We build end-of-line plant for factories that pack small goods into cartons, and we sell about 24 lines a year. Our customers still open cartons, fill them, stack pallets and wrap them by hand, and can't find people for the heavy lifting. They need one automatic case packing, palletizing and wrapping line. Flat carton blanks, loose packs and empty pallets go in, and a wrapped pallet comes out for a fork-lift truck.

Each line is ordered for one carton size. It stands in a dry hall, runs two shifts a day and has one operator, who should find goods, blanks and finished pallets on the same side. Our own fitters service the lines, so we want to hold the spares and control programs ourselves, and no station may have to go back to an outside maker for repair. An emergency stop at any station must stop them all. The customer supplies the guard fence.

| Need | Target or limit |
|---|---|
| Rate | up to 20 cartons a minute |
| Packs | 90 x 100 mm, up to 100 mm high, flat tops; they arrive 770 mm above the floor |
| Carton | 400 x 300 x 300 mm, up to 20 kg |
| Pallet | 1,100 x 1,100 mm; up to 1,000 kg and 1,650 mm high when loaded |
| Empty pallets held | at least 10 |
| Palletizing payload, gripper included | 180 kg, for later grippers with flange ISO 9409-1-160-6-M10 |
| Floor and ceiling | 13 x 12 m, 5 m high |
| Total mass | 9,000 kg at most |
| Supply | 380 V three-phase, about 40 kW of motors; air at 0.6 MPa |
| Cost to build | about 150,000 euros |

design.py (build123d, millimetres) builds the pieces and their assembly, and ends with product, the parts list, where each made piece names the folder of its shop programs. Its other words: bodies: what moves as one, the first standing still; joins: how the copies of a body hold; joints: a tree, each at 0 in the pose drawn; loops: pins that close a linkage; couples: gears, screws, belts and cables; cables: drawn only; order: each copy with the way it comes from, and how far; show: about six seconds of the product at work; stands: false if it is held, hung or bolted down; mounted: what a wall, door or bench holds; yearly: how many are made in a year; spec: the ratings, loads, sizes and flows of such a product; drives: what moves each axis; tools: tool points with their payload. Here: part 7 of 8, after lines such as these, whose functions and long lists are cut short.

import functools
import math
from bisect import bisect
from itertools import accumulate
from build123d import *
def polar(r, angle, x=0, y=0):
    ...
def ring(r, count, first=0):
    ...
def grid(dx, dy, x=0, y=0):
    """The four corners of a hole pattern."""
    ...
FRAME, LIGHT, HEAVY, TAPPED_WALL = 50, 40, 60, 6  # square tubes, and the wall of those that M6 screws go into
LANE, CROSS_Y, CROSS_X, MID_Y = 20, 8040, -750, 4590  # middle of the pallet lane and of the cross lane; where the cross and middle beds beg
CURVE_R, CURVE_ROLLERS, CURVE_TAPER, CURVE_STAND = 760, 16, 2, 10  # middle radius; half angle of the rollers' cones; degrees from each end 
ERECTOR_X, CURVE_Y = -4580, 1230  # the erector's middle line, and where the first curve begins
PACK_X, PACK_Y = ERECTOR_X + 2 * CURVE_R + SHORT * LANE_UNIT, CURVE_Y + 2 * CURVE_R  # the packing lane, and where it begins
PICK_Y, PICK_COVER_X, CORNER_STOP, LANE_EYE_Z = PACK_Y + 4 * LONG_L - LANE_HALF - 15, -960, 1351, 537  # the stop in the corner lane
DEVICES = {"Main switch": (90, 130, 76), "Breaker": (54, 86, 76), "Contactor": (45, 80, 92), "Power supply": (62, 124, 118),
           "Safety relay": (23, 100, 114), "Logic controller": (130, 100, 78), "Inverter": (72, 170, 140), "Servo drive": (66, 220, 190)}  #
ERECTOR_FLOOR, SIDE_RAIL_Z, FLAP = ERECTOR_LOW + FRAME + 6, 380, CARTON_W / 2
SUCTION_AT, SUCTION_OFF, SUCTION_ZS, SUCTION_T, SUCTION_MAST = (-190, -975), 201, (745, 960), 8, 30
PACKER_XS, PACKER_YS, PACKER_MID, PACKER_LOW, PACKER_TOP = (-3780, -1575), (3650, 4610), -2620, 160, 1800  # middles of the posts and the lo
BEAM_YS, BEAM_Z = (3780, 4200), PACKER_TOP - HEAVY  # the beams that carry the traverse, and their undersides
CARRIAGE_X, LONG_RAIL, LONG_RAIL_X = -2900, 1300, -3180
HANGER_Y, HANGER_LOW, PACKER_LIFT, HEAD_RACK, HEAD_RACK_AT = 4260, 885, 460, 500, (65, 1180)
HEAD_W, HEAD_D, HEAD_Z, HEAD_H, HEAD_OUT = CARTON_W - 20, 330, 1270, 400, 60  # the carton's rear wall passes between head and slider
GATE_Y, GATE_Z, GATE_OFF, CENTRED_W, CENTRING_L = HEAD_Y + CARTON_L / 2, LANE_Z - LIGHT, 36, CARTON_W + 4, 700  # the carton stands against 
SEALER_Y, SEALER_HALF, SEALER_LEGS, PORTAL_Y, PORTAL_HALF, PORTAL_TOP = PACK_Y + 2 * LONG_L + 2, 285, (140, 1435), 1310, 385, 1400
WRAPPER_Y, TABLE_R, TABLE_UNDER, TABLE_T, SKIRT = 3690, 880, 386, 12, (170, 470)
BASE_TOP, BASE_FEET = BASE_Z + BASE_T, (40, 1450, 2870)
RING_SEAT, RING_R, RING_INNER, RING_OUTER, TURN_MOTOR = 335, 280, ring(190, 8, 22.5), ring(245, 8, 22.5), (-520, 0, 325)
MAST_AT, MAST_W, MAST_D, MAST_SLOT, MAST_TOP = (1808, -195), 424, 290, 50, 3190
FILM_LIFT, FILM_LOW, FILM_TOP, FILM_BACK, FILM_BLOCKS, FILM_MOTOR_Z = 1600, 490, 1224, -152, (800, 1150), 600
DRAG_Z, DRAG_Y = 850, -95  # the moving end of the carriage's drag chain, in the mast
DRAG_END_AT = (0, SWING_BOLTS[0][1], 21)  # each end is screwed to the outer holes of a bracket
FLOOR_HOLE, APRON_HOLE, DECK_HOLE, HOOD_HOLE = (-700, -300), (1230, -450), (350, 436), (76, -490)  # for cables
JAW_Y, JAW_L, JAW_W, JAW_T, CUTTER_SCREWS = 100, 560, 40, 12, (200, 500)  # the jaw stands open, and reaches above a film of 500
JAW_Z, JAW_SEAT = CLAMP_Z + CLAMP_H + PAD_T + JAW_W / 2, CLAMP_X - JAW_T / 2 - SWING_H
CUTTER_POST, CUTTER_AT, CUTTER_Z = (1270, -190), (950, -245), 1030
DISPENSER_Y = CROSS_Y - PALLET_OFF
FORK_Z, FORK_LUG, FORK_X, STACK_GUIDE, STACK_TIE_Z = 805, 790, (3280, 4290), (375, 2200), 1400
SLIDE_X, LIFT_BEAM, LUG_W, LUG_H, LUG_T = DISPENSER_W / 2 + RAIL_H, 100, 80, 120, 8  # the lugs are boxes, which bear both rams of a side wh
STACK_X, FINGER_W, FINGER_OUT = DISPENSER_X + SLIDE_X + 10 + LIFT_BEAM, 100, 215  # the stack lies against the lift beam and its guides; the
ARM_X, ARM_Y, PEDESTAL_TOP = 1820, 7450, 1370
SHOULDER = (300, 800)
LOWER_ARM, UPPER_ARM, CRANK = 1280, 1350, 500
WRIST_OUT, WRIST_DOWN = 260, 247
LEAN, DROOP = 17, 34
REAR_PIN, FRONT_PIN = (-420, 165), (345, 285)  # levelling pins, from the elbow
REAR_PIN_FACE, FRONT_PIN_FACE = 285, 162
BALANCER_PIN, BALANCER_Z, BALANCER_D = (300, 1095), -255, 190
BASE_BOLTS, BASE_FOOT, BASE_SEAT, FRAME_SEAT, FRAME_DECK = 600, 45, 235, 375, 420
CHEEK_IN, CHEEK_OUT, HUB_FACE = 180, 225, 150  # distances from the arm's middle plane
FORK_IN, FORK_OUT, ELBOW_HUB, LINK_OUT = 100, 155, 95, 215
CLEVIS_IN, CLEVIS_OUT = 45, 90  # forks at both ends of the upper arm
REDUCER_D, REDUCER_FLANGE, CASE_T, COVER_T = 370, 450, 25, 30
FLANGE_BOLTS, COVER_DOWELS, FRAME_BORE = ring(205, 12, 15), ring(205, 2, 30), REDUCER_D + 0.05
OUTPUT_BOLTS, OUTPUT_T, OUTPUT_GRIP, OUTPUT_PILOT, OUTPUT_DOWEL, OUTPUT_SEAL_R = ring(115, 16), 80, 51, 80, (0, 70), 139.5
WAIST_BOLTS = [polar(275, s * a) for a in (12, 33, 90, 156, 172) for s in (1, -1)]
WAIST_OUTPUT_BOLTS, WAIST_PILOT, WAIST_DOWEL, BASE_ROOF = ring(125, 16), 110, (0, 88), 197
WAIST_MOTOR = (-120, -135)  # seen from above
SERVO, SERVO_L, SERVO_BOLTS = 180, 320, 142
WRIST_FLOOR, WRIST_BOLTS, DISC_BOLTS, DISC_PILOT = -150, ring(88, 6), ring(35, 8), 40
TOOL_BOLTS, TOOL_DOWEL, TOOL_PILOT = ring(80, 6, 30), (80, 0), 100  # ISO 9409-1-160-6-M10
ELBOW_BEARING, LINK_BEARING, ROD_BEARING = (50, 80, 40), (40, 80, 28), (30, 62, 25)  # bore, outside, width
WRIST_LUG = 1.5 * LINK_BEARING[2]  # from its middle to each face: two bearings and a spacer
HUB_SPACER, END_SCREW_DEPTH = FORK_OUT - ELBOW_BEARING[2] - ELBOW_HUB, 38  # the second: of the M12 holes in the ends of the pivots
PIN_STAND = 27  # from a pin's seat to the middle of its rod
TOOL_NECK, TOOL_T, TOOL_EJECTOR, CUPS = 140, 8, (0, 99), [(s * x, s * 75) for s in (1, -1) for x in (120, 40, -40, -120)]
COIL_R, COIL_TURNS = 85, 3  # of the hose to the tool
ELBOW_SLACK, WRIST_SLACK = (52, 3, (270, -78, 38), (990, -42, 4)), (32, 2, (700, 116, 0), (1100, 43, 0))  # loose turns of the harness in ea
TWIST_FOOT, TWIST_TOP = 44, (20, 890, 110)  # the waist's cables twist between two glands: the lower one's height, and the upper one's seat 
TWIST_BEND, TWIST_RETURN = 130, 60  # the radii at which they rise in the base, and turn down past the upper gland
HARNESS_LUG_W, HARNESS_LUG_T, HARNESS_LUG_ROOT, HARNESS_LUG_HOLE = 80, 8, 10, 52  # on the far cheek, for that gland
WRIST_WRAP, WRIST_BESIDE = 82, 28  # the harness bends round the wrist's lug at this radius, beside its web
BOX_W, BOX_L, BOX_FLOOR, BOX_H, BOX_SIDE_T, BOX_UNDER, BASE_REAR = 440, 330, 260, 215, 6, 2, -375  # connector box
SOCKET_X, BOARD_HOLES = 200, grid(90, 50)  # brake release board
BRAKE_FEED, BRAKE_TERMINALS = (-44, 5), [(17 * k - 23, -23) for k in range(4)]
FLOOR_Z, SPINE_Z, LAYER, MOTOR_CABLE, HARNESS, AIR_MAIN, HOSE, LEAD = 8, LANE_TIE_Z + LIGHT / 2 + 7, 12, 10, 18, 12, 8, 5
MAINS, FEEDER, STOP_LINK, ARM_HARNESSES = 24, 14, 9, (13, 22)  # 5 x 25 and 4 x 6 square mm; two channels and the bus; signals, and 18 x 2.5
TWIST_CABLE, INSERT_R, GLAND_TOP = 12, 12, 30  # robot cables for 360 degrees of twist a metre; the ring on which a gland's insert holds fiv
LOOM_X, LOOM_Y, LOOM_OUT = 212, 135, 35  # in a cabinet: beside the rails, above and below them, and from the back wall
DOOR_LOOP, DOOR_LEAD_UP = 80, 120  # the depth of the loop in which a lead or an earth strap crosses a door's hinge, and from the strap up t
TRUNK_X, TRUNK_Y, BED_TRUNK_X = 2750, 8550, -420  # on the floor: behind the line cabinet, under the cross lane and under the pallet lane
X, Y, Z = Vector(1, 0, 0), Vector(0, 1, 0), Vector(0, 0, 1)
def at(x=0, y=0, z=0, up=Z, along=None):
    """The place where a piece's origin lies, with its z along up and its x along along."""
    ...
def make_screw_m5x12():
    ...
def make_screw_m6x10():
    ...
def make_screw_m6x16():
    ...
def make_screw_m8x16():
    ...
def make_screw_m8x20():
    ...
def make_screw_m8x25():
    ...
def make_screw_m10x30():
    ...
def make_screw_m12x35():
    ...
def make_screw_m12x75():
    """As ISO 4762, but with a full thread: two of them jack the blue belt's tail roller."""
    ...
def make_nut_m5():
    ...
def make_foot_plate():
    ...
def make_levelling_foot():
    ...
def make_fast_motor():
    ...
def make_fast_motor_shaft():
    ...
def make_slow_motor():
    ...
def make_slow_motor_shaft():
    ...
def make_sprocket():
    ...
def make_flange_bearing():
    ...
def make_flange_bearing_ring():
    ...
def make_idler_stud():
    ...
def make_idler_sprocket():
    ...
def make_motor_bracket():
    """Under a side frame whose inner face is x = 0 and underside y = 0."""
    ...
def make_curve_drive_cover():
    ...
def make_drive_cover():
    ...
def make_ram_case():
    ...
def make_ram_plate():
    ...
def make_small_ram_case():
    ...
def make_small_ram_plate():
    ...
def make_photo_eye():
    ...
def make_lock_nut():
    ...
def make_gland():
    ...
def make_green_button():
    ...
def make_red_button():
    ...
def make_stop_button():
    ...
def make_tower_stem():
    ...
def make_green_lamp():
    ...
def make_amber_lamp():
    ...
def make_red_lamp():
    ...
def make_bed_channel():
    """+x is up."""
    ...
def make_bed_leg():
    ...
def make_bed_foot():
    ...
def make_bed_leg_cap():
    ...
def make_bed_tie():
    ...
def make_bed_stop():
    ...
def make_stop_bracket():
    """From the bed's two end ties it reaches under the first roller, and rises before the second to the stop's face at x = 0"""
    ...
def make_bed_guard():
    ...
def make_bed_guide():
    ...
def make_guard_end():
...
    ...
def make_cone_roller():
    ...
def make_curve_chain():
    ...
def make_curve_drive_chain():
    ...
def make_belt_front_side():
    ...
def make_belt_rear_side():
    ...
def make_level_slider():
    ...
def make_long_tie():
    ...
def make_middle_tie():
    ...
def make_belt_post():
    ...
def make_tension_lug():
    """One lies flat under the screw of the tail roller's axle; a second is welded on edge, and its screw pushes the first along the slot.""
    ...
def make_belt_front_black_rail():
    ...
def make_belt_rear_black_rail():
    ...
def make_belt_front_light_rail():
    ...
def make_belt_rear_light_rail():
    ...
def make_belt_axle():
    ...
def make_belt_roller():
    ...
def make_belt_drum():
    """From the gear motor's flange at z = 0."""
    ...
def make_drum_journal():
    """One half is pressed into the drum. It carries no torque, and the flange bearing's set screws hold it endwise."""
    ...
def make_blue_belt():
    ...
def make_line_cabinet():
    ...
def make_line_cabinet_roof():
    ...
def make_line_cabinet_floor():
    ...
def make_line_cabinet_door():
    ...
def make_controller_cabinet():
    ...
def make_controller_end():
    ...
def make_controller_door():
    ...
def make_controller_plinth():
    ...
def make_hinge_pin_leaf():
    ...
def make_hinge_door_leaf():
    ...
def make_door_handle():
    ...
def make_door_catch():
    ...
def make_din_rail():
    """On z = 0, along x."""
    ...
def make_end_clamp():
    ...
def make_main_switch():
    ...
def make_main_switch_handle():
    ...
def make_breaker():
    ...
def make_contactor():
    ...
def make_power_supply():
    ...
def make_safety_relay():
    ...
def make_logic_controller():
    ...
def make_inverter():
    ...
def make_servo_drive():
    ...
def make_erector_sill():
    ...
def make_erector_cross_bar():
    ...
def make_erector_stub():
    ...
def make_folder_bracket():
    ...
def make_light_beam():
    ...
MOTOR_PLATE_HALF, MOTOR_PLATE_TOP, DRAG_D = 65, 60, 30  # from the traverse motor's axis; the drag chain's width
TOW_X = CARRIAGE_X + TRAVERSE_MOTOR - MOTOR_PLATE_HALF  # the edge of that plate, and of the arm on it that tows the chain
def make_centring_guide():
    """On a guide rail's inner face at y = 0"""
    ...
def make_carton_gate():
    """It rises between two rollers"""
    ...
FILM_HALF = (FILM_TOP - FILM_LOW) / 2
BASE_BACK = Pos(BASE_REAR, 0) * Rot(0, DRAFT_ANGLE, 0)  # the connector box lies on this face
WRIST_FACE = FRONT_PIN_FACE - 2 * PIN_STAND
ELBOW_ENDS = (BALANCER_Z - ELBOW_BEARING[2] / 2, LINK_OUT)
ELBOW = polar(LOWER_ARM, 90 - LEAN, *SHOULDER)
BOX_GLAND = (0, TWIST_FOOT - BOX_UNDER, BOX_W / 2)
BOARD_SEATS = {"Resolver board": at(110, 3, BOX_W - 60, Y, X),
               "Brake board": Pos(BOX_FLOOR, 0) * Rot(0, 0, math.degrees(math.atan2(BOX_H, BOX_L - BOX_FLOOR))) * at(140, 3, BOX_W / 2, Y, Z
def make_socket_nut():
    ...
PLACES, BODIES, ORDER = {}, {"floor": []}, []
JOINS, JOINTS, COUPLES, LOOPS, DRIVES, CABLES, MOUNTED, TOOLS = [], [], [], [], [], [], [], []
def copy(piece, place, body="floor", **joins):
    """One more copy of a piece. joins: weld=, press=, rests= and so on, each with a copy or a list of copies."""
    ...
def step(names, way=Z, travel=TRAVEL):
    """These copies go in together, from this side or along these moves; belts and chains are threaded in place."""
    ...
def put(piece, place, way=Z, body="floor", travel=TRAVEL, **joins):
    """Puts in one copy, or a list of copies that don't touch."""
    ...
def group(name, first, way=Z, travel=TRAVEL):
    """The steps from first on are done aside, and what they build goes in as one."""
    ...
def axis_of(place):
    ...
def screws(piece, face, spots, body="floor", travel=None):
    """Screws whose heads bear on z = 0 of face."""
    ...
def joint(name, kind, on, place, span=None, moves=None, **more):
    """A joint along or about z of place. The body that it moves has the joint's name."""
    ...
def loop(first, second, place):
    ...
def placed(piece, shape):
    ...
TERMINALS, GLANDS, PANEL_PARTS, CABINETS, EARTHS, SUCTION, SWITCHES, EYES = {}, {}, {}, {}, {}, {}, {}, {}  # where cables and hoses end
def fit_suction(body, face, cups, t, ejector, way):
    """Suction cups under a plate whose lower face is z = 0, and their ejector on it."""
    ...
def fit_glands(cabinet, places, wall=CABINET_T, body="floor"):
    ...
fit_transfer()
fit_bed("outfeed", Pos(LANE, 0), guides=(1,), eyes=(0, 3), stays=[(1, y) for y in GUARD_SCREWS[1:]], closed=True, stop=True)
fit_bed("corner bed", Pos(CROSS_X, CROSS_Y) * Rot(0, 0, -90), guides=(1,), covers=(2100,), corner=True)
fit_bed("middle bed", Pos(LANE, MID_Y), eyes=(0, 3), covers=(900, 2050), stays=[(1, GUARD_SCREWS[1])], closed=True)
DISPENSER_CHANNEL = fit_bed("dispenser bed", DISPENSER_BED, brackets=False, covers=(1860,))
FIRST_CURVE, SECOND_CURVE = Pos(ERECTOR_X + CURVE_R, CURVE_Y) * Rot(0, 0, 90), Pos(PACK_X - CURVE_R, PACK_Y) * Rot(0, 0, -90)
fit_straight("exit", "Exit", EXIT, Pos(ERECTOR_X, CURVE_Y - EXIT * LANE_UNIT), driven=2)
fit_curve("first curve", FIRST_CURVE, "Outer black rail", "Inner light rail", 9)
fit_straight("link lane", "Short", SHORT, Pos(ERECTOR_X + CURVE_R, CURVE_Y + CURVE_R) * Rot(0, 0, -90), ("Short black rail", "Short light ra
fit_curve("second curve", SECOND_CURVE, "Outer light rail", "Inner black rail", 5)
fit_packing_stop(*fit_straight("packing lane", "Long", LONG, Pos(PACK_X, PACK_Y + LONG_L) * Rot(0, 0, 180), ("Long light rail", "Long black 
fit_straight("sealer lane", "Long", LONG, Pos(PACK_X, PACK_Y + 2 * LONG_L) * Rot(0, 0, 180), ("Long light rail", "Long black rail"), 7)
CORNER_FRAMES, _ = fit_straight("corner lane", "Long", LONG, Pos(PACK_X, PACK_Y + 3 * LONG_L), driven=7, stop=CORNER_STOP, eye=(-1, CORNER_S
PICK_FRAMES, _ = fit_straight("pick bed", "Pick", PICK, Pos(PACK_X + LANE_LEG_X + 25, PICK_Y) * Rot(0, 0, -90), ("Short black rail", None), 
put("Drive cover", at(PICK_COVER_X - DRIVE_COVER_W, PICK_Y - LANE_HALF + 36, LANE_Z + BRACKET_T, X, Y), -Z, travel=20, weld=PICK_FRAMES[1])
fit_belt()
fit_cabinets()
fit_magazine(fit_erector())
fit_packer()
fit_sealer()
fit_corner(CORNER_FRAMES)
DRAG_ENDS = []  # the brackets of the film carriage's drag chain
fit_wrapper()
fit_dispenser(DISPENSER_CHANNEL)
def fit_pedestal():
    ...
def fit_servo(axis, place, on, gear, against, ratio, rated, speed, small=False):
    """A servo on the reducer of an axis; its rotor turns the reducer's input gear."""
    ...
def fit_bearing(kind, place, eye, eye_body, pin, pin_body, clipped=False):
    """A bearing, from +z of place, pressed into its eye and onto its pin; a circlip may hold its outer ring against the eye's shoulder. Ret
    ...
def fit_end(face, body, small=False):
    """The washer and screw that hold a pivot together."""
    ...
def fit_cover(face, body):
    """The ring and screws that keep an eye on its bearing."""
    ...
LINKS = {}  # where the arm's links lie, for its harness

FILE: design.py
def fit_arm():
    base = Pos(ARM_X, ARM_Y, PEDESTAL_TOP) * Rot(0, 0, 180)
    side = base * Rot(90, 0, 0)  # x forward, y up, z along the pivots
    far = axis_of(side)
    flip = Rot(180, 0, 0)
    shoulder = side * Pos(*SHOULDER)
    lower = shoulder * Rot(0, 0, 90 - LEAN)
    crank = shoulder * Rot(0, 0, 180 - DROOP)
    elbow = side * Pos(*ELBOW)
    upper = elbow * Rot(0, 0, -DROOP)
    wrist = side * Pos(*polar(UPPER_ARM, -DROOP, *ELBOW))
    parallel = side * Pos(*polar(CRANK, 180 - DROOP, *SHOULDER)) * Rot(0, 0, 90 - LEAN)

    # base, waist reducer and connector box
    first, seat, waist_motor = len(ORDER), base * Pos(0, 0, BASE_SEAT), base * Pos(*WAIST_MOTOR, FRAME_SEAT)
    put("Dowel", seat * Pos(*WAIST_DOWEL), travel=30, press=put("Arm base", base))
    case, _, gear = step([copy("Waist reducer case", seat, "waist"), copy("Waist reducer output", seat), copy("Waist input gear", waist_motor, "waist rotor")])
    screws("Screw M16x75", base * Pos(0, 0, BASE_ROOF) * flip, WAIST_OUTPUT_BOLTS, travel=300)
    group("base with its reducer", first)
    screws("Bolt M24x70", base * Pos(0, 0, BASE_FOOT), grid(BASE_BOLTS, BASE_BOLTS))
    box = base * BASE_BACK * at(0, -BOX_W / 2, BOX_UNDER, Y, -X)
    first = len(ORDER)
    shell = put("Connector box", box)
    sides = [put("Connector box side", box * Pos(0, 0, z), axis_of(box) * z, travel=20, weld=shell) for z in (-BOX_SIDE_T, BOX_W)]
    fit_glands("arm", [box * Pos(BOX_GLAND) * at(3, 0, 0, X, -Z)], 3)
    group("connector box", first, Plane(box).x_dir, 100)
    screws("Screw M8x25", box * at(3, 0, 0, X, Y), [(33, BOX_W / 2 + s * 150) for s in (1, -1)])
    sockets = [box * at(SOCKET_X, 0, BOX_W / 2 + s * 70, -Y) for s in (1, -1)]
    up = Plane(box).y_dir
    put("Harness socket", sockets, -up, travel=40)
    put("Socket nut", [place * Pos(0, 0, -9) for place in sockets], up, travel=40)
    for board, place in BOARD_SEATS.items():
        wall = box * place
        put("Board spacer", [wall * Pos(*p) for p in BOARD_HOLES], axis_of(wall), travel=20)
        put(board, wall * Pos(0, 0, 10), [axis_of(wall) * 20, up * 300])
        screws("Screw M3x6", wall * Pos(0, 0, 11.6), BOARD_HOLES)
    put("Connector box lid", box * at(0, BOX_H, BOX_W / 2, X, -Z), up, travel=100)
    for face in (box * Pos(0, 0, BOX_W + BOX_SIDE_T + 2), box * Pos(0, 2 * BOX_H - 28, -BOX_SIDE_T - 2) * flip):
        screws("Screw M5x12", face, [(50, BOX_H - 14), (BOX_L - 60, BOX_H - 14)])

    # waist
    frame = put("Arm frame", side, body="waist")
    screws("Screw M16x75", base * Pos(0, 0, FRAME_DECK), WAIST_BOLTS, "waist")
    fit_glands("arm", [side * at(*TWIST_TOP, Y)], HARNESS_LUG_T, "waist")
    joint("waist", "hinge", "floor", seat, (-180, 180))
    fit_servo("waist", waist_motor, "waist", gear, case, 170, 4900, 130)

    # shoulder and crank: two drives that face each other
    arm, lever = put("Lower arm", lower, body="shoulder"), put("Arm crank", crank, body="crank")
    # the controller keeps the angle between lower and upper arm within 20 to 160 degrees, so each has its whole range only with the other part way
    joint("shoulder", "hinge", "waist", shoulder * flip, (-42 - LEAN, 85 - LEAN), after={"crank": 20 - DROOP})
    joint("crank", "hinge", "waist", shoulder * flip, (-20 - DROOP, 120 - DROOP), after={"shoulder": 50 - LEAN})
    for axis, link, casting, turn in (("shoulder", lower, arm, Rot()), ("crank", crank, lever, flip)):
        cheek, hub = shoulder * turn * Pos(0, 0, CHEEK_OUT), link * turn * Pos(0, 0, CHEEK_OUT)
        motor, out = cheek * Pos(0, 0, CASE_T + COVER_T), axis_of(cheek)
        face = link * turn * Pos(0, 0, HUB_FACE)
        put("Dowel", face * Pos(*OUTPUT_DOWEL), out, axis, 200, press=casting)
        put("Output seal", face * Pos(0, 0, 1.6), out, axis, 200)
        case, output, gear = step([copy("Main reducer case", cheek, "waist"), copy("Main reducer output", hub, axis), copy("Main input gear", motor, axis + " rotor")], out, 200)
        screws("Screw M16x75", face * Pos(0, 0, OUTPUT_GRIP), OUTPUT_BOLTS, axis, 260)
        put("Cover seal", cheek * Pos(0, 0, CASE_T - 1.6), out, "waist", 50)
        cover = put("Gear cover", cheek * Pos(0, 0, CASE_T), out, "waist", 100)
        put("Dowel", [cheek * Pos(*p, CASE_T) * flip for p in COVER_DOWELS], out, "waist", 50, press=cover)
        screws("Screw M12x75", motor, FLANGE_BOLTS, "waist")
        put("Oil plug", [motor * Pos(0, y) for y in (-140, 140)], out, "waist", 30)
        fit_servo(axis, motor, "waist", gear, output, 192, 6900, 130)

    # elbow
    beam = put("Upper arm", upper, body="elbow")
    shaft = put("Elbow shaft", upper * Pos(0, 0, ELBOW_ENDS[0] + 0.5), far, "elbow", 500, press=beam)
    for turn in (Rot(), flip):
        put("Hub spacer", elbow * turn * Pos(0, 0, ELBOW_HUB), axis_of(elbow * turn), "elbow", 200)
        fit_bearing("Elbow", elbow * turn * Pos(0, 0, FORK_OUT - ELBOW_BEARING[2] / 2), arm, "shoulder", shaft, "elbow")
    joint("elbow", "hinge", "shoulder", elbow)
    put("Hub spacer", elbow * Pos(0, 0, FORK_OUT), far, "elbow", 100)
    link = put("Link plate", elbow, far, "link", 200)
    fit_bearing("Elbow", elbow * Pos(0, 0, LINK_OUT - ELBOW_BEARING[2] / 2), link, "link", shaft, "elbow")
    fit_cover(elbow * Pos(0, 0, LINK_OUT), "link")
    fit_end(elbow * Pos(0, 0, LINK_OUT), "elbow")
    joint("link", "hinge", "elbow", elbow)

    # parallel rod and wrist, in the two forks of the upper arm
    first, fork, along = len(ORDER), upper * Pos(-CRANK, 0), Plane(upper).x_dir
    tie = put("Parallel rod", parallel, body="parallel rod")
    rod_rings = [fit_bearing("Link", fork, tie, "parallel rod", None, "elbow", True)]
    for turn in (Rot(), flip):
        put("Fork spacer", fork * turn * Pos(0, 0, LINK_BEARING[2] / 2), axis_of(fork * turn), "elbow", 50)
    group("parallel rod", first, -along, 200)
    first, off = len(ORDER), Pos(0, 0, WRIST_LUG - LINK_BEARING[2] / 2)
    housing = put("Wrist housing", wrist, body="wrist")
    wrist_rings = [fit_bearing("Link", wrist * flip * off, housing, "wrist", None, "elbow")]
    put("Fork spacer", wrist * Pos(0, 0, LINK_BEARING[2] - WRIST_LUG), far, "elbow", 100)
    wrist_rings.append(fit_bearing("Link", wrist * off, housing, "wrist", None, "elbow"))
    group("wrist", first, along, 200)
    for place, rings in ((fork, rod_rings), (wrist, wrist_rings)):
        put("Fork pin", place, -far, "elbow", 200, press=[beam, *rings])
        put("Fork sleeve", place * Pos(0, 0, WRIST_LUG), far, "elbow", 100)
        fit_end(place * Pos(0, 0, CLEVIS_OUT + 0.5), "elbow")
    fit_bearing("Link", parallel, tie, "parallel rod", put("Crank pin", parallel, far, "crank", 200, press=lever), "crank", True)
    fit_end(parallel * Pos(0, 0, LINK_BEARING[2] / 2), "crank")
    joint("parallel rod", "hinge", "crank", parallel)
    loop("parallel rod", "elbow", upper * Pos(-CRANK, 0))
    joint("wrist", "hinge", "elbow", wrist)

    # levelling rods: one from the frame to the link plate, one from there to the wrist
    rear, front = Pos(*REAR_PIN, REAR_PIN_FACE), Pos(*FRONT_PIN, FRONT_PIN_FACE)
    for name, angle, ends in (("lower rod", 90 - LEAN, [(shoulder * rear, frame, "waist"), (elbow * rear, link, "link")]),
                              ("upper rod", -DROOP, [(elbow * front * flip, link, "link"), (wrist * Pos(*FRONT_PIN, WRIST_FACE), housing, "wrist")])):
        middles = [seat * Pos(0, 0, PIN_STAND) for seat, _, _ in ends]
        way = Plane(side * Rot(0, 0, angle)).x_dir
        first = len(ORDER)
        shank = put(name.capitalize(), at(*(middles[0].position + way * 46), way, far), body=name)
        eyes = [put("Rod eye", m, s * way, name, 50, weld=shank) for m, s in zip(middles, (-1, 1))]
        group(name, first, far if name == "lower rod" else Z, 100)
        for middle, eye, (seat, carrier, body) in zip(middles, eyes, ends):
            pin = put("Rod pin", seat, axis_of(seat), body, 100, press=carrier)
            fit_bearing("Rod", middle, eye, name, pin, body, True)
            fit_end(middle * Pos(0, 0, ROD_BEARING[2] / 2), body, True)
        joint(name, "hinge", ends[0][2], middles[0])
        loop(name, ends[1][2], middles[1])

    # balancer
    slant = math.degrees(math.atan2(ELBOW[1] - BALANCER_PIN[1], ELBOW[0] - BALANCER_PIN[0]))
    top, foot = elbow * Pos(0, 0, BALANCER_Z) * Rot(0, 0, slant + 180) * flip, side * Pos(*BALANCER_PIN, BALANCER_Z) * Rot(0, 0, slant) * flip
    pin = put("Rod pin", foot * Pos(0, 0, -PIN_STAND), -far, "waist", 50, press=frame)
    for z in range(FORK_OUT, -BALANCER_Z - ELBOW_BEARING[2] // 2, HUB_SPACER):
        put("Hub spacer", elbow * flip * Pos(0, 0, z), -far, "elbow", 150)
    can, piston = step([copy("Balancer case", top, "balancer"), copy("Balancer rod", foot, "balancer rod")], -far, 150)
    fit_bearing("Elbow", top, can, "balancer", shaft, "elbow")
    fit_bearing("Rod", foot, piston, "balancer rod", pin, "waist")
    fit_cover(top * Pos(0, 0, ELBOW_BEARING[2] / 2), "balancer")
    fit_end(top * Pos(0, 0, ELBOW_BEARING[2] / 2), "elbow")
    fit_end(foot * Pos(0, 0, ROD_BEARING[2] / 2), "waist", True)
    joint("balancer", "hinge", "elbow", top)
    joint("balancer rod", "slide", "balancer", top * Rot(0, 90, 0), (-35, 290))
    loop("balancer rod", "waist", foot)

    # flange and suction tool
    motor = wrist * at(WRIST_OUT, WRIST_FLOOR + 3, 0, Y, X)
    flange = wrist * at(WRIST_OUT, -WRIST_DOWN, 0, Y, X)
    case, output, gear = step([copy("Wrist reducer case", motor, "wrist"), copy("Wrist reducer output", motor, "flange"), copy("Wrist input gear", motor, "flange rotor")], -Z, 100)
    screws("Screw M8x25", motor * Pos(0, 0, -9) * flip, WRIST_BOLTS, "wrist", 55)
    joint("flange", "hinge", "wrist", flange, (-300, 300))
    fit_servo("flange", motor, "wrist", gear, output, 81, 580, 300, small=True)
    disc = put("Tool disc", flange, -Z, "flange", 50)
    screws("Screw M10x30", flange * Pos(0, 0, 11) * flip, DISC_BOLTS, "flange", 60)
    put("Dowel", flange * Pos(*TOOL_DOWEL) * flip, -Z, "flange", 40, press=disc)
    deck = flange * Pos(0, 0, -10 - TOOL_NECK)
    first = len(ORDER)
    table = put("Tool plate", deck * Pos(0, 0, -TOOL_T), body="flange")
    neck = put("Tool neck", deck, body="flange", weld=table)
    put("Tool flange", flange * Pos(0, 0, -10), body="flange", weld=neck)
    group("tool", first, -Z, 50)
    screws("Screw M10x30", flange * Pos(0, 0, -10) * flip, TOOL_BOLTS, "flange")
    fit_suction("flange", deck * Pos(0, 0, -TOOL_T), CUPS, TOOL_T, TOOL_EJECTOR, Plane(deck).y_dir)
    LINKS.update(base=base, box=box, side=side, shoulder=shoulder, lower=lower, upper=upper, wrist=wrist, deck=deck)
    TOOLS.append({"on": disc, "at": list(flange.position), "payload_kg": 180})


fit_pedestal()
fit_arm()


GREY_CABLE, BLACK_CABLE, BLUE_HOSE, EARTH_WIRE = "#c9cbc8 plastic", "black rubber", "#16245e plastic", "#9fb32a plastic"


def cable(d, finish, *spots):
    """A cable through spots, with its corners rounded. A name among the spots is the body that carries those after it."""
    body, way = "floor", []
    for p in spots:
        if isinstance(p, str):
            body = p
        elif not way or (Vector(p) - way[-1][1]).length > 2 * LAYER:
            way.append((body, Vector(p)))
    points = []
    for k, ((first, a), (second, b)) in enumerate(zip(way, way[1:])):
        ahead, r = (b - a).normalized(), min(4 * d, 0.45 * (b - a).length)
        points += [[first, list(a + ahead * r * (k > 0)), list(ahead)], [second, list(b - ahead * r * (k < len(way) - 2)), list(ahead)]]
    CABLES.append({"d": d, "finish": finish, "through": points})


def spot(place, x=0, y=0, z=0):
    return (place * Pos(x, y, z)).position


def level(p, z):
    return Vector(p.X, p.Y, z)


def end(name, side=0, *moves):
    """Out of a terminal box or an air port, and on by these moves; side picks one of a box's two glands."""
    body, place = TERMINALS[name]
    return [(body, p) for p in accumulate([spot(place, 0, 22 * side), axis_of(place) * 45, *moves])]


def fixed(*spots):
    return [("floor", Vector(p)) for p in spots]


def tail(name, *moves, reach=35):
    """Out of the back of a switch, and on by these moves."""
    body, place = SWITCHES[name]
    return [(body, p) for p in accumulate([spot(place, z=-25), axis_of(place) * -reach, *moves])]


def inside(cabinet, device, goal):
    """From a device's terminals, along the back wall and the nearer side of its cabinet, to a spot in that cabinet. device: its name, or that and its number among its kind."""
    wall, devices = CABINETS[cabinet]
    piece, number = (device, 0) if isinstance(device, str) else device
    (x, y), near = [row[1:] for row in devices if row[0] == piece][number], Plane(wall).to_local_coords(goal)
    side, up = math.copysign(LOOM_X, near.X - 1), math.copysign(1, near.Y - y)
    way = [(x, y + up * DEVICES[piece][1] / 2), (x, y + up * LOOM_Y), (side, y + up * LOOM_Y), (side, near.Y)]
    return fixed(*(spot(wall, *p, LOOM_OUT) for p in way), spot(wall, side, near.Y, near.Z), goal)


def gland(cabinet, number, device, reach=75, *moves):
    """From a device out through a gland, and on by these moves."""
    place = GLANDS[cabinet][number]
    return inside(cabinet, device, spot(place, z=-80)) + fixed(*accumulate([spot(place, z=reach), *moves]))


def follow(way, a, b):
    """The spots of a way, from where it is nearest to a to where it is nearest to b."""
    def nearest(p):
        feet = [(k, u + (v - u) * min(max((p - u).dot(v - u) / (v - u).dot(v - u), 0), 1)) for k, (u, v) in enumerate(zip(way, way[1:]))]
        return min(feet, key=lambda foot: level(foot[1] - p, 0).length)
    (i, first), (j, last) = nearest(a), nearest(b)
    return [level(a, first.Z), first, *(way[i + 1:j + 1] if i <= j else way[j + 1:i + 1][::-1]), last, level(b, last.Z)]


def lay(start, stop, way=None, layer=0, d=MOTOR_CABLE, finish=GREY_CABLE):
    """From one end to another, along a way on which it lies in this layer."""
    between = fixed(*(p + Z * LAYER * layer for p in follow(way, start[-1][1], stop[-1][1]))) if way else []
    cable(d, finish, *[x for pair in [*start, *between, *stop[::-1]] for x in pair])


def lead(*ends, d=LEAD):
    lay(*ends, d=d, finish=BLACK_CABLE)


def loop_through(start, way, layer, *motors):
    """One many-cored cable that is looped through the terminal boxes of these motors: each a name, the side that it is reached from, and its moves."""
    for name, side, *moves in motors:
        lay(start, end(name, side, *moves), way, layer)
        start = end(name, -side, *moves)


def bend(centre):
    """Over the two spines of a curve."""
    return [spot(centre, *polar(r, a), SPINE_Z) for r, a in ((CURVE_R, CURVE_STAND), (CURVE_R / math.cos(math.radians(45 - CURVE_STAND)), 45), (CURVE_R, 90 - CURVE_STAND))]


DRAG_START, DRAG_END = Vector(PACKER_XS[0] + 80, BEAM_YS[0], PACKER_TOP + 16), Vector(TOW_X, BEAM_YS[0], PACKER_TOP + 106)
BEHIND = [Vector(x, y, FLOOR_Z) for x, y in ((2657, 4570), (2657, 5450), (TRUNK_X, 5700), (TRUNK_X, TRUNK_Y), (BED_TRUNK_X, TRUNK_Y))]
BED_WAY = [*BEHIND, Vector(BED_TRUNK_X, 2000, FLOOR_Z)]

LANE_WAY = [*BEHIND, Vector(-600, PICK_Y, SPINE_Z), *(Vector(PACK_X + x, y, SPINE_Z) for x, y in ((0, PICK_Y), (0, 7300), (-70, 7000), (-70, 5800), (0, 5500))),
            *bend(SECOND_CURVE)[::-1], *bend(FIRST_CURVE), Vector(ERECTOR_X, 665, SPINE_Z),
            *(Vector(ERECTOR_X + x, y, ERECTOR_FLOOR + 7) for x, y in ((150, 600), (300, 450), (300, -1100)))]


def slack(link, r, turns, start, stop):
    """Loose turns along a link."""
    start, stop, count = Vector(start), Vector(stop), 8 * turns
    return [spot(link, *(start + (stop - start) * k / count + Vector(0, *polar(r, 45 * k)))) for k in range(count + 1)]


def passing(body, place, p, way):
    """A cable's spot and direction, both given in the coordinates of place."""
    return [body, list(spot(place, *p)), list((spot(place, *way) - place.position).normalized())]


def wire_waist(base, box, side):
    """Six lines lie loose, unsleeved and untied, from the gland in the connector box, through the waist's bore, to the gland on the frame. Returns where they come down behind it."""
    (signals, motors), (low, high) = PLACES["Harness socket"], GLANDS["arm"]
    lines = [(signals, TWIST_CABLE, BLACK_CABLE), *[(motors, d, BLACK_CABLE) for d in (MOTOR_CABLE, TWIST_CABLE, TWIST_CABLE, TWIST_CABLE)], (signals, HOSE, BLUE_HOSE)]
    behind = Vector(TWIST_TOP) + (-2 * TWIST_RETURN, GLAND_TOP, 0)
    for (socket, d, finish), (a, b) in zip(lines, [*ring(INSERT_R, 5), (0, 0)]):  # a lies across the arm; b is upward in the base, and rearward above the bend
        aside = Plane(low).to_local_coords(socket.position).X
        CABLES.append({"d": d, "finish": finish, "through": [
            passing("floor", socket, (0, 0, -16), -Z), passing("floor", low, (0.6 * aside - a, 35 + b, SOCKET_X - 55), (-aside, 0, -120)),
            *[passing("floor", low, (-a, b, z), -Z) for z in (GLAND_TOP, -16)],
            passing("floor", base, (-TWIST_BEND, a, TWIST_FOOT + b), X), passing("floor", base, (-b, a, TWIST_FOOT + TWIST_BEND), Z),
            *[passing("waist", high, (-b, a, z), Z) for z in (-16, GLAND_TOP)],
            passing("waist", high, (-TWIST_RETURN, a, GLAND_TOP + TWIST_RETURN - b), -X), passing("waist", side, behind + (b, 0, -a), -Y)]})
    return behind


def wire_arm():
    base, box, side, shoulder, lower, upper, wrist, deck = LINKS.values()
    for k, d in enumerate(ARM_HARNESSES):
        socket, x, y = PLACES["Harness socket"][k], 2480 + 25 * k, 7260 + 25 * k
        start = gland("controller", 1 + k, ("Servo drive", 1 + k), 130 - 35 * k)
        lay(start + fixed(level(start[-1][1], 12), (x, 6700 - 35 * k, 12), (x, y, 12), (2340, y, 12), (2340, y, 1050)), fixed(spot(socket, z=36), spot(socket, z=130)), d=d, finish=BLACK_CABLE)
    loom = fixed(spot(box * Pos(BOX_GLAND), 50))
    for board, terminals in (("Brake board", [BRAKE_FEED, *BRAKE_TERMINALS]), ("Resolver board", [(24, -12), (24, 12)])):
        for p in terminals:
            lay(fixed(*(spot(PLACES[board][0], *p, z) for z in (12, 45))), loom, d=LEAD, finish=BLACK_CABLE)
    # Past the frame's gland the signal cable branches, and each motor's cable is sleeved with its resolver's lead. Three of these bundles go down the far cheek,
    # side by side, tied to it through two of its tooling holes; the ties are left off
    fork = wire_waist(base, box, side)
    beside = CHEEK_IN - HARNESS / 2 - 3
    down = [[spot(side, *fork), spot(side, fork.X, 780 - 20 * k, beside), spot(side, x, 780 - 20 * k, beside), spot(side, x, 470 - 10 * k, beside)] for k, x in enumerate((80, 60, 40))]
    cable(HARNESS, BLACK_CABLE, "waist", spot(side, *fork), spot(side, fork.X, FRAME_SEAT + SERVO_L, fork.Z))
    for s, way in zip((1, -1), down):
        cable(HARNESS, BLACK_CABLE, "waist", *way, spot(side, 270, 505, s * 140), spot(side, 270, 513, s * 300),
              spot(side, 300, 560, s * 500), spot(side, 300, SHOULDER[1] - SERVO / 2 + 2, s * 500))
    # The harness enters the lower arm's hub along the shoulder's axis, where it only twists. It bends close round the elbow's hub and the wrist's lug, which draw 190 and 80
    # at most; the loose turns in the lower arm pay out 490, and those in the upper arm 160
    shoulder_way = [*down[2], spot(side, 120, 450, -78), spot(shoulder, 0, 0, -78), "shoulder", spot(lower, 0, 0, 60), *slack(lower, *ELBOW_SLACK)]
    elbow_way = [spot(lower, LOWER_ARM - 80, -45, 0), "elbow", spot(upper, 200, -20, 0), spot(upper, 200, 150, 0), spot(upper, 330, 190, 0), *slack(upper, *WRIST_SLACK)]
    wrist_way = [spot(upper, UPPER_ARM - 125, 22, 20), spot(upper, *polar(WRIST_WRAP, 130, UPPER_ARM), WRIST_BESIDE), "wrist", spot(wrist, *polar(WRIST_WRAP, 55), WRIST_BESIDE),
                 spot(wrist, 110, 40, WRIST_BESIDE), spot(wrist, WRIST_OUT - 50, 40, 15)]
    cable(HARNESS, BLACK_CABLE, "waist", *shoulder_way, *elbow_way, *wrist_way)
    # the ejector's hose and lead lie in a coil round the tool's neck, which winds and unwinds with the flange's 300 degrees each way
    coil = [spot(deck, *polar(COIL_R, 90 + 45 * (k - 8 * COIL_TURNS)), 118 - 1.8 * k) for k in range(8 * COIL_TURNS + 1)]
    cable(HOSE + 2, BLUE_HOSE, "wrist", spot(wrist, 180, 40, 18), spot(wrist, 185, 40, -70), spot(wrist, 290, 40, -70), spot(wrist, 295, 20, -135), spot(wrist, 200, -230, -140), spot(deck, *polar(125, 60), 122), *coil[:2],
          "flange", *coil[2:], spot(deck, *TOOL_EJECTOR, 55))


def wire_supply():
    """Black conduits hang from the line cabinet's glands; the lower row lies inside the upper."""
    def out(number, device):
        return gland("line", number, device, 75 + 45 * (number % 2))

    for number, place in enumerate(GLANDS["line"]):
        knee = out(number, "Main switch")[-1][1]
        cable(36, BLACK_CABLE, spot(place, z=30), knee, level(knee, 2 * LAYER + FLOOR_Z))
    mains = out(5, "Main switch")
    lead(mains, fixed(level(mains[-1][1], FLOOR_Z)), d=MAINS)  # out of the floor
    # each station has a feeder from a breaker of its own, and a link from the line's safety relay and PLC to its own
    stations = (("controller", 0, 0, 165, BED_WAY, 0), ("dispenser", 2, 0, 200, BED_WAY, 1), ("packer low", 3, 2, 150, LANE_WAY, 2), ("erector", 3, 2, 500, LANE_WAY, 2))
    for k, (name, first, second, reach, way, layer) in enumerate(stations, 1):
        lay(out(first, ("Breaker", k)), gland(name, second, "Breaker", reach), way, layer, FEEDER)
        controls = gland("packer top", 2, "Safety relay", 185) if name == "packer low" else gland(name, second, "Safety relay", reach)
        lead(out(first, "Safety relay"), controls, way, layer + 0.5, d=STOP_LINK)
    loop_through(out(4, ("Inverter", 4)), BED_WAY, 3, ("corner bed", 1), ("right strand", -1, Y * 260), ("left strand", -1, -Y * 260), ("middle bed", 1), ("outfeed", 1))
    return out(1, "Inverter"), out(1, "Logic controller")


def wire_wrapper(start, signals):
    here = Pos(LANE, WRAPPER_Y)
    mast, deck = here * Pos(*MAST_AT), BASE_TOP + 7
    hole, hose = spot(here, FLOOR_HOLE[0], -FLOOR_HOLE[1]), spot(here, *APRON_HOLE)
    lay(start, end("turntable motor", 1) + fixed(level(hole, 260), level(hole, 40)), BED_WAY, 0)
    lay(end("turntable motor", -1, -X * 50 - Y * 60, -Z * 100), fixed(*(spot(here, *p) for p in ((0, 0, RING_SEAT - 70), (0, 0, BASE_TOP + 30), (230, 0, BASE_TOP + 30), (230, -260, deck), (-705, -200, deck)))))
    cable(MOTOR_CABLE, GREY_CABLE, "turntable", *(spot(here, *p) for p in ((0, 0, RING_SEAT + 66), (0, 0, 440), (-500, *DECK_HOLE), (-750, *DECK_HOLE), (-750, DECK_HOLE[0], 595))),
          *(p for _, p in end("table rollers", 1)[::-1]))
    lay(fixed(level(hole, 40), (BED_TRUNK_X, hose.Y, FLOOR_Z)), fixed(level(hose, 100), level(hose, FLOOR_Z)))

    # The film carriage's conduit enters the mast through its slot, and rises to a bracket at half the lift. From there a drag chain of 1,300 hangs in a loop,
    # which rolls with the carriage and keeps 100 of each leg at the ends of the lift; the chain is drawn as a thick cable
    anchor, rider = (spot(place, *DRAG_END_AT) for place in DRAG_ENDS)
    riser, bottom = spot(mast, -190, -40, BASE_TOP + 75), DRAG_Z - 200
    cable(26, BLACK_CABLE, level(hose, 100), level(hose, 290), (hose.X + 200, 3105, BASE_TOP + 15), spot(mast, -60, -410, BASE_TOP + 15), spot(mast, 0, -300, riser.Z), spot(mast, 0, -70, riser.Z),
          riser, level(riser, anchor.Z + 130), anchor + Z * 130, anchor)
    cable(26, BLACK_CABLE, anchor, "film carriage", level(anchor, bottom), level(rider, bottom), rider + Z * 6)
    under, fork = spot(mast, 0, -330, FILM_LOW - 50), spot(mast, -70, -128, FILM_LOW - 50)
    cable(MOTOR_CABLE, BLACK_CABLE, "film carriage", rider + Z * 6, rider + Z * 110, level(fork, DRAG_Z + 110), fork, *(p for _, p in end("film carriage motor", 1)[::-1]))
    cable(MOTOR_CABLE, BLACK_CABLE, "film carriage", fork + Z * 80, fork, spot(mast, 0, -110, FILM_LOW - 50), under)
    cable(MOTOR_CABLE, BLACK_CABLE, "film carriage", under, spot(mast, *HOOD_HOLE, FILM_LOW - 50), spot(mast, *HOOD_HOLE, FILM_TOP + 75), *(p for _, p in end("stretch motor", 1)[::-1]))
    # the switches' leads meet over the hole in the apron, and go to the PLC as one
    meet = fixed(level(hose, 170))
    lead(signals, meet + fixed(level(hose, FLOOR_Z)), BED_WAY, 2, d=STOP_LINK)
    lead(tail("table home", -Z * 40, -Y * 330), meet + fixed(spot(here, 960, -450, BASE_TOP + 4), spot(here, 620, -540, BASE_TOP + 4)))
    foot = spot(mast, -95, 125, BASE_TOP + 40)
    for name in ("carriage low", "carriage high"):
        lead(tail(name), meet + fixed(spot(mast, 0, -200, BASE_TOP + 40), spot(mast, 0, -60, BASE_TOP + 40), spot(mast, -95, 0, BASE_TOP + 40), foot))
    eye, = EYES["wrapper"]
    lead(fixed(spot(eye, z=-8), level(eye.position, BASE_TOP + 20)), meet + fixed(level(spot(eye, 70), BASE_TOP + 20)))
    lead(tail("overhang", -Z * 100, -Y * 60, X * 480, reach=0), meet + fixed(spot(here, CUTTER_POST[0] + 170, CUTTER_POST[1] - 90, 170)))
    lead(tail("load top", -Z * 620, -X * 100, -Z * 60), [("film carriage", under)])
    lead([("film carriage", spot(PLACES["Dancer pivot"][0], *p, 15 - FILM_HALF)) for p in ((0, 22), (0, 70), (-40, 200))], [("film carriage", under), ("film carriage", spot(mast, 110, -462, FILM_LOW - 50))])
    # the jaw's hoses and the cutter's lead come up through the slip ring
    ring_top = [("turntable", spot(here, *p)) for p in ((0, 0, RING_SEAT + 66), (0, 0, 440), (500, *DECK_HOLE), (730, *DECK_HOLE), (730, DECK_HOLE[0], JAW_Z + 85))]
    lay(ring_top, end("film cutter"), d=HOSE, finish=BLUE_HOSE)
    lead(ring_top, [("film cutter", spot(PLACES["Film cutter"][0], x, JAW_L - 440, -12)) for x in (JAW_W / 2, 70)])


def wire_stations():
    lay(gland("erector", 0, "Inverter", 420, -X * 320), end("blank feed", -1, X * 120, -Y * 300), finish=BLACK_CABLE)
    loop_through(gland("erector", 1, ("Inverter", 1), 500), LANE_WAY, 0, ("erector left belt", 1), ("erector right belt", 1), ("exit", -1), ("first curve", -1))
    loop_through(gland("packer low", 0, "Inverter", 150), LANE_WAY, 0, ("sealer lane", 1), ("sealer left belt", 1), ("sealer right belt", 1), ("corner lane", -1), ("pick bed", -1))
    loop_through(gland("packer low", 1, ("Inverter", 3), 150), LANE_WAY, 1, ("packing lane", -1), ("second curve", -1), ("blue belt", 1, -X * 90, Y * 400 - Z * 150, X * 100 + Y * 100), ("link lane", 1))
    loop_through(gland("dispenser", 1, "Inverter", 200), BED_WAY, 0, ("dispenser lift motor", 1), ("dispenser bed", -1))

    start = gland("packer top", 0, "Servo drive", 90, -X * 120)
    lay(start, fixed(DRAG_START, level(start[-1][1], DRAG_START.Z)), finish=BLACK_CABLE)
    turn = DRAG_START + X * 750
    cable(DRAG_D, BLACK_CABLE, DRAG_START, turn, "traverse", level(turn, DRAG_END.Z), DRAG_END)
    lay([("traverse", DRAG_END), ("traverse", DRAG_END + Vector(-50, 130, 30))], end("traverse motor"), finish=BLACK_CABLE)
    lay(end("traverse motor", -1, X * 200, -Z * 260), end("packer lift motor", 1, Z * 150, -X * 420, -Y * 200), finish=BLACK_CABLE)


def over_hinge(door_name, up=0):
    """From a cabinet's side wall to its door, in a loop that lets the door open."""
    leaf, wall = EARTHS[door_name]
    a, b = spot(wall, z=40) + Z * up, spot(leaf, z=50) + Z * up
    return fixed(a, a - Z * DOOR_LOOP) + [(door_name, b - Z * DOOR_LOOP), (door_name, b)]


def wire_cabinets():
    """A loom in each cabinet runs from device to device, and on to its lamps and to the buttons in its door."""
    for name, (wall, devices) in CABINETS.items():
        for k, ((first, x0, y0), (piece, x1, y1)) in enumerate(zip(devices, devices[1:])):
            way = [(x1, y1 + DEVICES[piece][1] / 2), (x1, y1 + LOOM_Y), (x0 if y0 == y1 else -LOOM_X, y1 + LOOM_Y)]
            start = inside(name, (first, sum(row[0] == first for row in devices[:k])), spot(wall, *way[-1], LOOM_OUT))
            lead(start[:2] if y0 == y1 else start, fixed(*(spot(wall, *p, LOOM_OUT) for p in way)))
    for name in ("line", "erector"):
        lead(inside(name, "Logic controller", spot(PANEL_PARTS[name + " tower"], z=-45)), fixed(spot(PANEL_PARTS[name + " tower"], z=-16)))
    for name, door_name in (("line", "line cabinet door"), ("controller", "controller door"), ("packer top", "packer screen door")):
        backs = PANEL_PARTS[door_name]
        tails = [[(door_name, back.position), (door_name, spot(back, z=50))] for back in backs]
        across = over_hinge(door_name, DOOR_LEAD_UP)
        for start, stop in zip([inside(name, "Safety relay", across[0][1]) + across, *tails], tails):
            lead(start, stop)
    *backs, hole = PANEL_PARTS["erector panel"]
    lead(gland("erector", 4, "Safety relay", 500), fixed(spot(hole, z=26), spot(hole, z=75)), LANE_WAY, 1)
    for back in backs:
        lead(fixed(back.position, spot(back, z=26)), fixed(spot(hole, z=26)))
    tails = [fixed(spot(place, z=-45), spot(place, z=-85)) for place in PANEL_PARTS["dispenser buttons"]]
    for start, stop in zip([inside("dispenser", "Safety relay", tails[0][1][1])[:-1], *tails], tails):
        lead(start, stop)
    lead(gland("packer low", 3, ("Contactor", 1), 110), gland("packer top", 3, "Breaker", 110), d=FEEDER)
    lead(gland("packer low", 4, "Contactor", 60), gland("packer top", 4, "Safety relay", 60), d=STOP_LINK)
    files = [tail(f"file {k}") for k in (1, 2, 3)]
    meet = fixed(files[0][-1][1] - X * 300)
    for start in files:
        lead(start, meet)
    lead(meet, gland("packer top", 2, "Logic controller", 150))
    for name in ("lift low", "lift middle", "lift high"):
        behind = tail(name, Y * 70)
        foot = level(behind[-1][1], FLOOR_Z)
        lead(behind + fixed(foot, foot - X * 260), gland("dispenser", 3, "Logic controller", 200), BED_WAY, 2)
    lead(tail("stack", -Z * 310), gland("dispenser", 3, "Logic controller", 200))
    for lane, drop in (("packing lane", 200), ("sealer", 450), ("corner lane", 200), ("pick bed", 200)):
        lead(fixed(*(spot(EYES[lane][0], z=z) for z in (-8, -drop))), gland("packer top", 2, "Logic controller", 170), LANE_WAY, 1)
    for name, (leaf, wall) in EARTHS.items():
        lay(fixed(wall.position) + over_hinge(name), [(name, leaf.position)], d=4, finish=EARTH_WIRE)
    for bed in ("outfeed", "corner bed", "middle bed"):
        for eye in EYES[bed]:
            lead(fixed(spot(eye, z=-8), spot(eye, z=-232), spot(eye, 250, 0, -232)), end(bed, 0, Plane(eye).x_dir * 90, Z * 157, -Plane(eye).y_dir * 280))


def lay_hoses():
    """The air main feeds three valve islands and the arm. Each island has a many-cored lead from its PLC, and feeds one bundle, which parts into a twin hose for each cylinder
    and a hose and lead for each ejector. No air enters a cabinet."""
    def hose(*ends, d=HOSE):
        lay(*ends, d=d, finish=BLUE_HOSE)

    def main(stop, way, layer):
        hose(fixed(BEHIND[2] + X * 60), stop, way, layer, d=AIR_MAIN)

    main(end("dispenser inlet", 0, Y * 70, -Z * 540, -X * 350), BED_WAY, 6)
    main(end("packer inlet", 0, Y * 110, -Z * 700), LANE_WAY, 4)
    main(end("erector inlet", 0, Y * 140), LANE_WAY, 3)
    lead(gland("dispenser", 2, "Logic controller", 240), end("dispenser plug", 0, -X * 150, -Z * 600), BED_WAY, 3, d=STOP_LINK)
    lead(gland("packer top", 1, "Logic controller", 210), end("packer plug", 0, Y * 50, -X * 300, -Y * 130), d=STOP_LINK)
    lead(gland("erector", 3, "Logic controller", 560, -X * 340), end("erector plug", 0, -Y * 170, X * 150, -Z * 235), d=STOP_LINK)
    socket = PLACES["Harness socket"][0]
    main(fixed(spot(socket, z=36), spot(socket, z=130), (2340, 7235, 1050), (2340, 7235, FLOOR_Z)), BED_WAY, 6)
    for body, spots in SUCTION.items():
        cable(6, BLUE_HOSE, body, *(p.position for p in spots))

    fork = end("erector valves", 0, -Y * 170, X * 130) + fixed(*((ERECTOR_X + x, y, ERECTOR_FLOOR + 8) for x, y in ((-380, 120), (-380, -1130), (-60, -1130))))
    hose(fork, [])
    for name, *moves in (("suction arm", X * 130), ("erector pusher", -X * 90), ("rear flap", -Y * 300), ("front flap", -Y * 470), ("right flap", X * 60, -Y * 620), ("left flap", X * 60)):
        hose(fork[-1:], end(name, 0, *moves))
    mast = [("suction arm", Vector(ERECTOR_X + SUCTION_AT[0], SUCTION_AT[1] + 22, z)) for z in (330, 720)]  # the hoses rise along it, and twist
    hose(fork[-1:] + fixed((ERECTOR_X + SUCTION_AT[0] + 90, SUCTION_AT[1] + 40, 290)) + mast, end("blank pull"))
    hose(mast[-1:] + [("suction arm", mast[-1][1] + move) for move in (-X * 40 + Z * 60, -X * 40 + Z * 330)], end("blank pull ejector", 0, Z * 140))

    start, portal = end("packer valves", 0, Y * 110, -Z * 560), Vector(PACK_X + PORTAL_HALF, SEALER_Y + PORTAL_Y - 38, PORTAL_TOP - LIGHT / 2)
    hose(start, end("kicker", 0, Y * 900) + fixed(*(portal + Vector(x, y) for x, y in ((-275, 23), (-170, 23), (-70, 0), (0, 0))), level(portal, 400), level(portal - X * 60 - Y * 60, 340)), LANE_WAY, 3)
    hose(fixed((PACK_X - 70, 6200, SPINE_Z + 3 * LAYER)), end("corner pusher"), LANE_WAY, 3)
    hose(fixed((PACK_X, GATE_Y + 150, SPINE_Z + 3 * LAYER)), end("carton gate", 0, Y * 114))
    hose(start[2:3], fixed(DRAG_START, *(Vector(DRAG_START.X, PACKER_YS[1] + 50, z) for z in (DRAG_START.Z, start[2][1].Z))))
    # the head's hose hangs in a loop from the carriage, and enters the head under its roof, which stays above the carton's flaps
    head = end("packer lift ejector", 0, Z * (HEAD_H - 138), -X * (HEAD_W / 2 + 25))
    entry, over = head[-1][1], Vector(CARRIAGE_X - 200, DRAG_END.Y + 110, DRAG_END.Z + 40)
    bottom = entry.Z - PACKER_LIFT / 2 - 10
    hose([("traverse", p) for p in (DRAG_END, Vector(DRAG_END.X - 30, over.Y, over.Z), over, level(over, bottom), level(entry, bottom))], head)

    # the forks' bundle hangs in a loop from the far post to the lift, and runs on along the lugs and over the beam
    valves, top = end("dispenser valves"), FORK_Z + LUG_H / 2 + 8
    roots = {s: Vector(STACK_X - 40, DISPENSER_Y + s * (FORK_LUG + LUG_W / 2), top) for s in (-1, 1)}
    hang = roots[1] + Vector(100, LUG_W / 2 + 25, 0)
    hose(valves + fixed(level(valves[-1][1], 480), Vector(hang.X + 180, valves[-1][1].Y + 60, 480), level(hang + X * 180, 400), level(hang, 400)), [("dispenser lift", p) for p in (roots[1], hang + Z * 40, hang - Z * 60)])
    hose([("dispenser lift", p) for p in (roots[1], *(roots[s] - X * 35 - Y * s * 60 for s in (1, -1)), roots[-1])], [])
    for s, name in ((-1, "near fork"), (1, "far fork")):
        for ram in (name, name + " second"):
            hose([("dispenser lift", roots[s])], end(ram, 0, Z * (top - FORK_Z + 20), s * Y * 60))
    fork = valves + fixed(level(valves[-1][1], 110), level(valves[-1][1], 110) - X * 150)
    hose(fork, [])
    for name in ("corner lift", "corner lift second"):
        hose(fork[-1:], end(name, 0, Y * 380), BED_WAY, 5)
    under = [(0, 0, RING_SEAT - 70), (0, 0, BASE_TOP + 30), (230, 0, BASE_TOP + 30), (230, -300, BASE_TOP + 7), (*FLOOR_HOLE, BASE_TOP + 20), (*FLOOR_HOLE, 40)]
    hose(fork[-1:], fixed(*(spot(Pos(LANE, WRAPPER_Y), *p) for p in under)), BED_WAY, 5)  # to the slip ring, for the film clamp


wire_arm()
wire_wrapper(*wire_supply())
wire_stations()
wire_cabinets()
lay_hoses()


if __name__ == "__main__":
    assembly = Compound(children=[
        *placed("Foot plate", make_foot_plate()),  # Foot plate
        *placed("Ram case", make_ram_case()),  # Ram case
        *placed("Ram plate", make_ram_plate()),  # Ram plate
        *placed("Screw M10x30", make_screw_m10x30()),  # Screw M10x30
        *placed("Lift table", make_lift_table()),  # Lift table
        *placed("Strand beam", make_strand_beam()),  # Strand beam
        *placed("Strand track", make_strand_track()),  # Strand track
        *placed("Strand tie", make_strand_tie()),  # Strand tie
        *placed("Slow motor", make_slow_motor()),  # Slow motor
        *placed("Slow motor shaft", make_slow_motor_shaft()),  # Slow motor shaft
        *placed("Screw M8x20", make_screw_m8x20()),  # Screw M8x20
        *placed("Sprocket", make_sprocket()),  # Sprocket
        *placed("Idler stud", make_idler_stud()),  # Idler stud
        *placed("Idler sprocket", make_idler_sprocket()),  # Idler sprocket
        *placed("Strand chain", make_strand_chain()),  # Strand chain
        *placed("Bed foot", make_bed_foot()),  # Bed foot
        *placed("Bed leg", make_bed_leg()),  # Bed leg
        *placed("Bed leg cap", make_bed_leg_cap()),  # Bed leg cap
        *placed("Bed tie", make_bed_tie()),  # Bed tie
        *placed("Bed channel", make_bed_channel()),  # Bed channel
        *placed("Motor bracket", make_motor_bracket()),  # Motor bracket
        *placed("Screw M12x35", make_screw_m12x35()),  # Screw M12x35
        *placed("Pallet axle", make_pallet_axle()),  # Pallet axle
        *placed("Pallet roller", make_pallet_roller()),  # Pallet roller
        *placed("Bed terminal cover", make_bed_terminal_cover()),  # Bed terminal cover
        *placed("Bed duct", make_bed_duct()),  # Bed duct
        *placed("Bed drive chain", make_bed_drive_chain()),  # Bed drive chain
        *placed("Drive cover", make_drive_cover()),  # Drive cover
        *placed("Screw M6x10", make_screw_m6x10()),  # Screw M6x10
        *placed("Bed chain", make_bed_chain()),  # Bed chain
        *placed("Bed guard", make_bed_guard()),  # Bed guard
        *placed("Eye bracket", make_eye_bracket()),  # Eye bracket
        *placed("Screw M6x16", make_screw_m6x16()),  # Screw M6x16
        *placed("Photo eye", make_photo_eye()),  # Photo eye
        *placed("Bed guide", make_bed_guide()),  # Bed guide
        *placed("Guard end", make_guard_end()),  # Guard end
        *placed("Bed stop", make_bed_stop()),  # Bed stop
        *placed("Stop bracket", make_stop_bracket()),  # Stop bracket
        *placed("Levelling foot", make_levelling_foot()),  # Levelling foot
        *placed("Lane leg", make_lane_leg()),  # Lane leg
        *placed("Lane tie", make_lane_tie()),  # Lane tie
        *placed("Lane bearer", make_lane_bearer()),  # Lane bearer
        *placed("Short tie", make_short_tie()),  # Short tie
        *placed("Exit frame", make_exit_frame()),  # Exit frame
        *placed("Fast motor", make_fast_motor()),  # Fast motor
        *placed("Fast motor shaft", make_fast_motor_shaft()),  # Fast motor shaft
        *placed("Carton axle", make_carton_axle()),  # Carton axle
        *placed("Carton roller", make_carton_roller()),  # Carton roller
        *placed("Lane drive chain", make_lane_drive_chain()),  # Lane drive chain
        *placed("Lane chain", make_lane_chain()),  # Lane chain
        *placed("Exit guard", make_exit_guard()),  # Exit guard
        *placed("Curve spine", make_curve_spine()),  # Curve spine
        *placed("Outer frame", make_outer_frame()),  # Outer frame
        *placed("Inner frame", make_inner_frame()),  # Inner frame
        *placed("Cone axle", make_cone_axle()),  # Cone axle
        *placed("Cone roller", make_cone_roller()),  # Cone roller
        *placed("Curve drive chain", make_curve_drive_chain()),  # Curve drive chain
        *placed("Curve drive cover", make_curve_drive_cover()),  # Curve drive cover
        *placed("Curve chain", make_curve_chain()),  # Curve chain
        *placed("Curve guard side", make_curve_guard_side()),  # Curve guard side
        *placed("Curve guard top", make_curve_guard_top()),  # Curve guard top
        *placed("Rail post", make_rail_post()),  # Rail post
        *placed("Outer black rail", make_outer_black_rail()),  # Outer black rail
        *placed("Inner light rail", make_inner_light_rail()),  # Inner light rail
        *placed("Short frame", make_short_frame()),  # Short frame
        *placed("Short guard", make_short_guard()),  # Short guard
        *placed("Short black rail", make_short_black_rail()),  # Short black rail
        *placed("Short light rail", make_short_light_rail()),  # Short light rail
        *placed("Outer light rail", make_outer_light_rail()),  # Outer light rail
        *placed("Inner black rail", make_inner_black_rail()),  # Inner black rail
        *placed("Long spine", make_long_spine()),  # Long spine
        *placed("Long frame", make_long_frame()),  # Long frame
        *placed("Long light rail", make_long_light_rail()),  # Long light rail
        *placed("Long black rail", make_long_black_rail()),  # Long black rail
        *placed("Centring guide", make_centring_guide()),  # Centring guide
        *placed("Folder bracket", make_folder_bracket()),  # Folder bracket
        *placed("Small ram case", make_small_ram_case()),  # Small ram case
        *placed("Small ram plate", make_small_ram_plate()),  # Small ram plate
        *placed("Carton gate", make_carton_gate()),  # Carton gate
        *placed("Screw M8x16", make_screw_m8x16()),  # Screw M8x16
        *placed("Carton stop", make_carton_stop()),  # Carton stop
        *placed("Pick frame", make_pick_frame()),  # Pick frame
        *placed("Light beam", make_light_beam()),  # Light beam
        *placed("Middle tie", make_middle_tie()),  # Middle tie
        *placed("Long tie", make_long_tie()),  # Long tie

        *placed("Belt rear side", make_belt_rear_side()),  # Belt rear side
        *placed("Belt front side", make_belt_front_side()),  # Belt front side
        *placed("Belt axle", make_belt_axle()),  # Belt axle
        *placed("Belt roller", make_belt_roller()),  # Belt roller
        *placed("Tension lug", make_tension_lug()),  # Tension lug
        *placed("Screw M8x25", make_screw_m8x25()),  # Screw M8x25
        *placed("Screw M12x75", make_screw_m12x75()),  # Screw M12x75
        *placed("Belt drum", make_belt_drum()),  # Belt drum
        *placed("Drum journal", make_drum_journal()),  # Drum journal
        *placed("Flange bearing", make_flange_bearing()),  # Flange bearing
        *placed("Flange bearing ring", make_flange_bearing_ring()),  # Flange bearing ring
        *placed("Level slider", make_level_slider()),  # Level slider
        *placed("Blue belt", make_blue_belt()),  # Blue belt
        *placed("Belt post", make_belt_post()),  # Belt post
        *placed("Belt front black rail", make_belt_front_black_rail()),  # Belt front black rail
        *placed("Belt rear black rail", make_belt_rear_black_rail()),  # Belt rear black rail
        *placed("Belt front light rail", make_belt_front_light_rail()),  # Belt front light rail
        *placed("Belt rear light rail", make_belt_rear_light_rail()),  # Belt rear light rail
        *placed("Line cabinet floor", make_line_cabinet_floor()),  # Line cabinet floor
        *placed("Line cabinet", make_line_cabinet()),  # Line cabinet
        *placed("Line cabinet roof", make_line_cabinet_roof()),  # Line cabinet roof
        *placed("Door catch", make_door_catch()),  # Door catch
        *placed("Gland", make_gland()),  # Gland
        *placed("Socket nut", make_socket_nut()),  # Socket nut
        *placed("Tower stem", make_tower_stem()),  # Tower stem
        *placed("Green lamp", make_green_lamp()),  # Green lamp
        *placed("Amber lamp", make_amber_lamp()),  # Amber lamp
        *placed("Red lamp", make_red_lamp()),  # Red lamp
        *placed("Lock nut", make_lock_nut()),  # Lock nut
        *placed("Din rail", make_din_rail()),  # Din rail
        *placed("Screw M5x12", make_screw_m5x12()),  # Screw M5x12
        *placed("Nut M5", make_nut_m5()),  # Nut M5
        *placed("Breaker", make_breaker()),  # Breaker
        *placed("Contactor", make_contactor()),  # Contactor
        *placed("End clamp", make_end_clamp()),  # End clamp
        *placed("Inverter", make_inverter()),  # Inverter
        *placed("Main switch", make_main_switch()),  # Main switch
        *placed("Power supply", make_power_supply()),  # Power supply
        *placed("Safety relay", make_safety_relay()),  # Safety relay
        *placed("Logic controller", make_logic_controller()),  # Logic controller
        *placed("Line cabinet door", make_line_cabinet_door()),  # Line cabinet door
        *placed("Hinge pin leaf", make_hinge_pin_leaf()),  # Hinge pin leaf
        *placed("Hinge door leaf", make_hinge_door_leaf()),  # Hinge door leaf
        *placed("Door handle", make_door_handle()),  # Door handle
        *placed("Main switch handle", make_main_switch_handle()),  # Main switch handle
        *placed("Stop button", make_stop_button()),  # Stop button
        *placed("Green button", make_green_button()),  # Green button
        *placed("Red button", make_red_button()),  # Red button
        *placed("Controller plinth", make_controller_plinth()),  # Controller plinth
        *placed("Controller end", make_controller_end()),  # Controller end
        *placed("Controller cabinet", make_controller_cabinet()),  # Controller cabinet
        *placed("Servo drive", make_servo_drive()),  # Servo drive
        *placed("Controller door", make_controller_door()),  # Controller door
        *placed("Erector stub", make_erector_stub()),  # Erector stub
        *placed("Erector cross bar", make_erector_cross_bar()),  # Erector cross bar
        *placed("Erector sill", make_erector_sill()),  # Erector sill
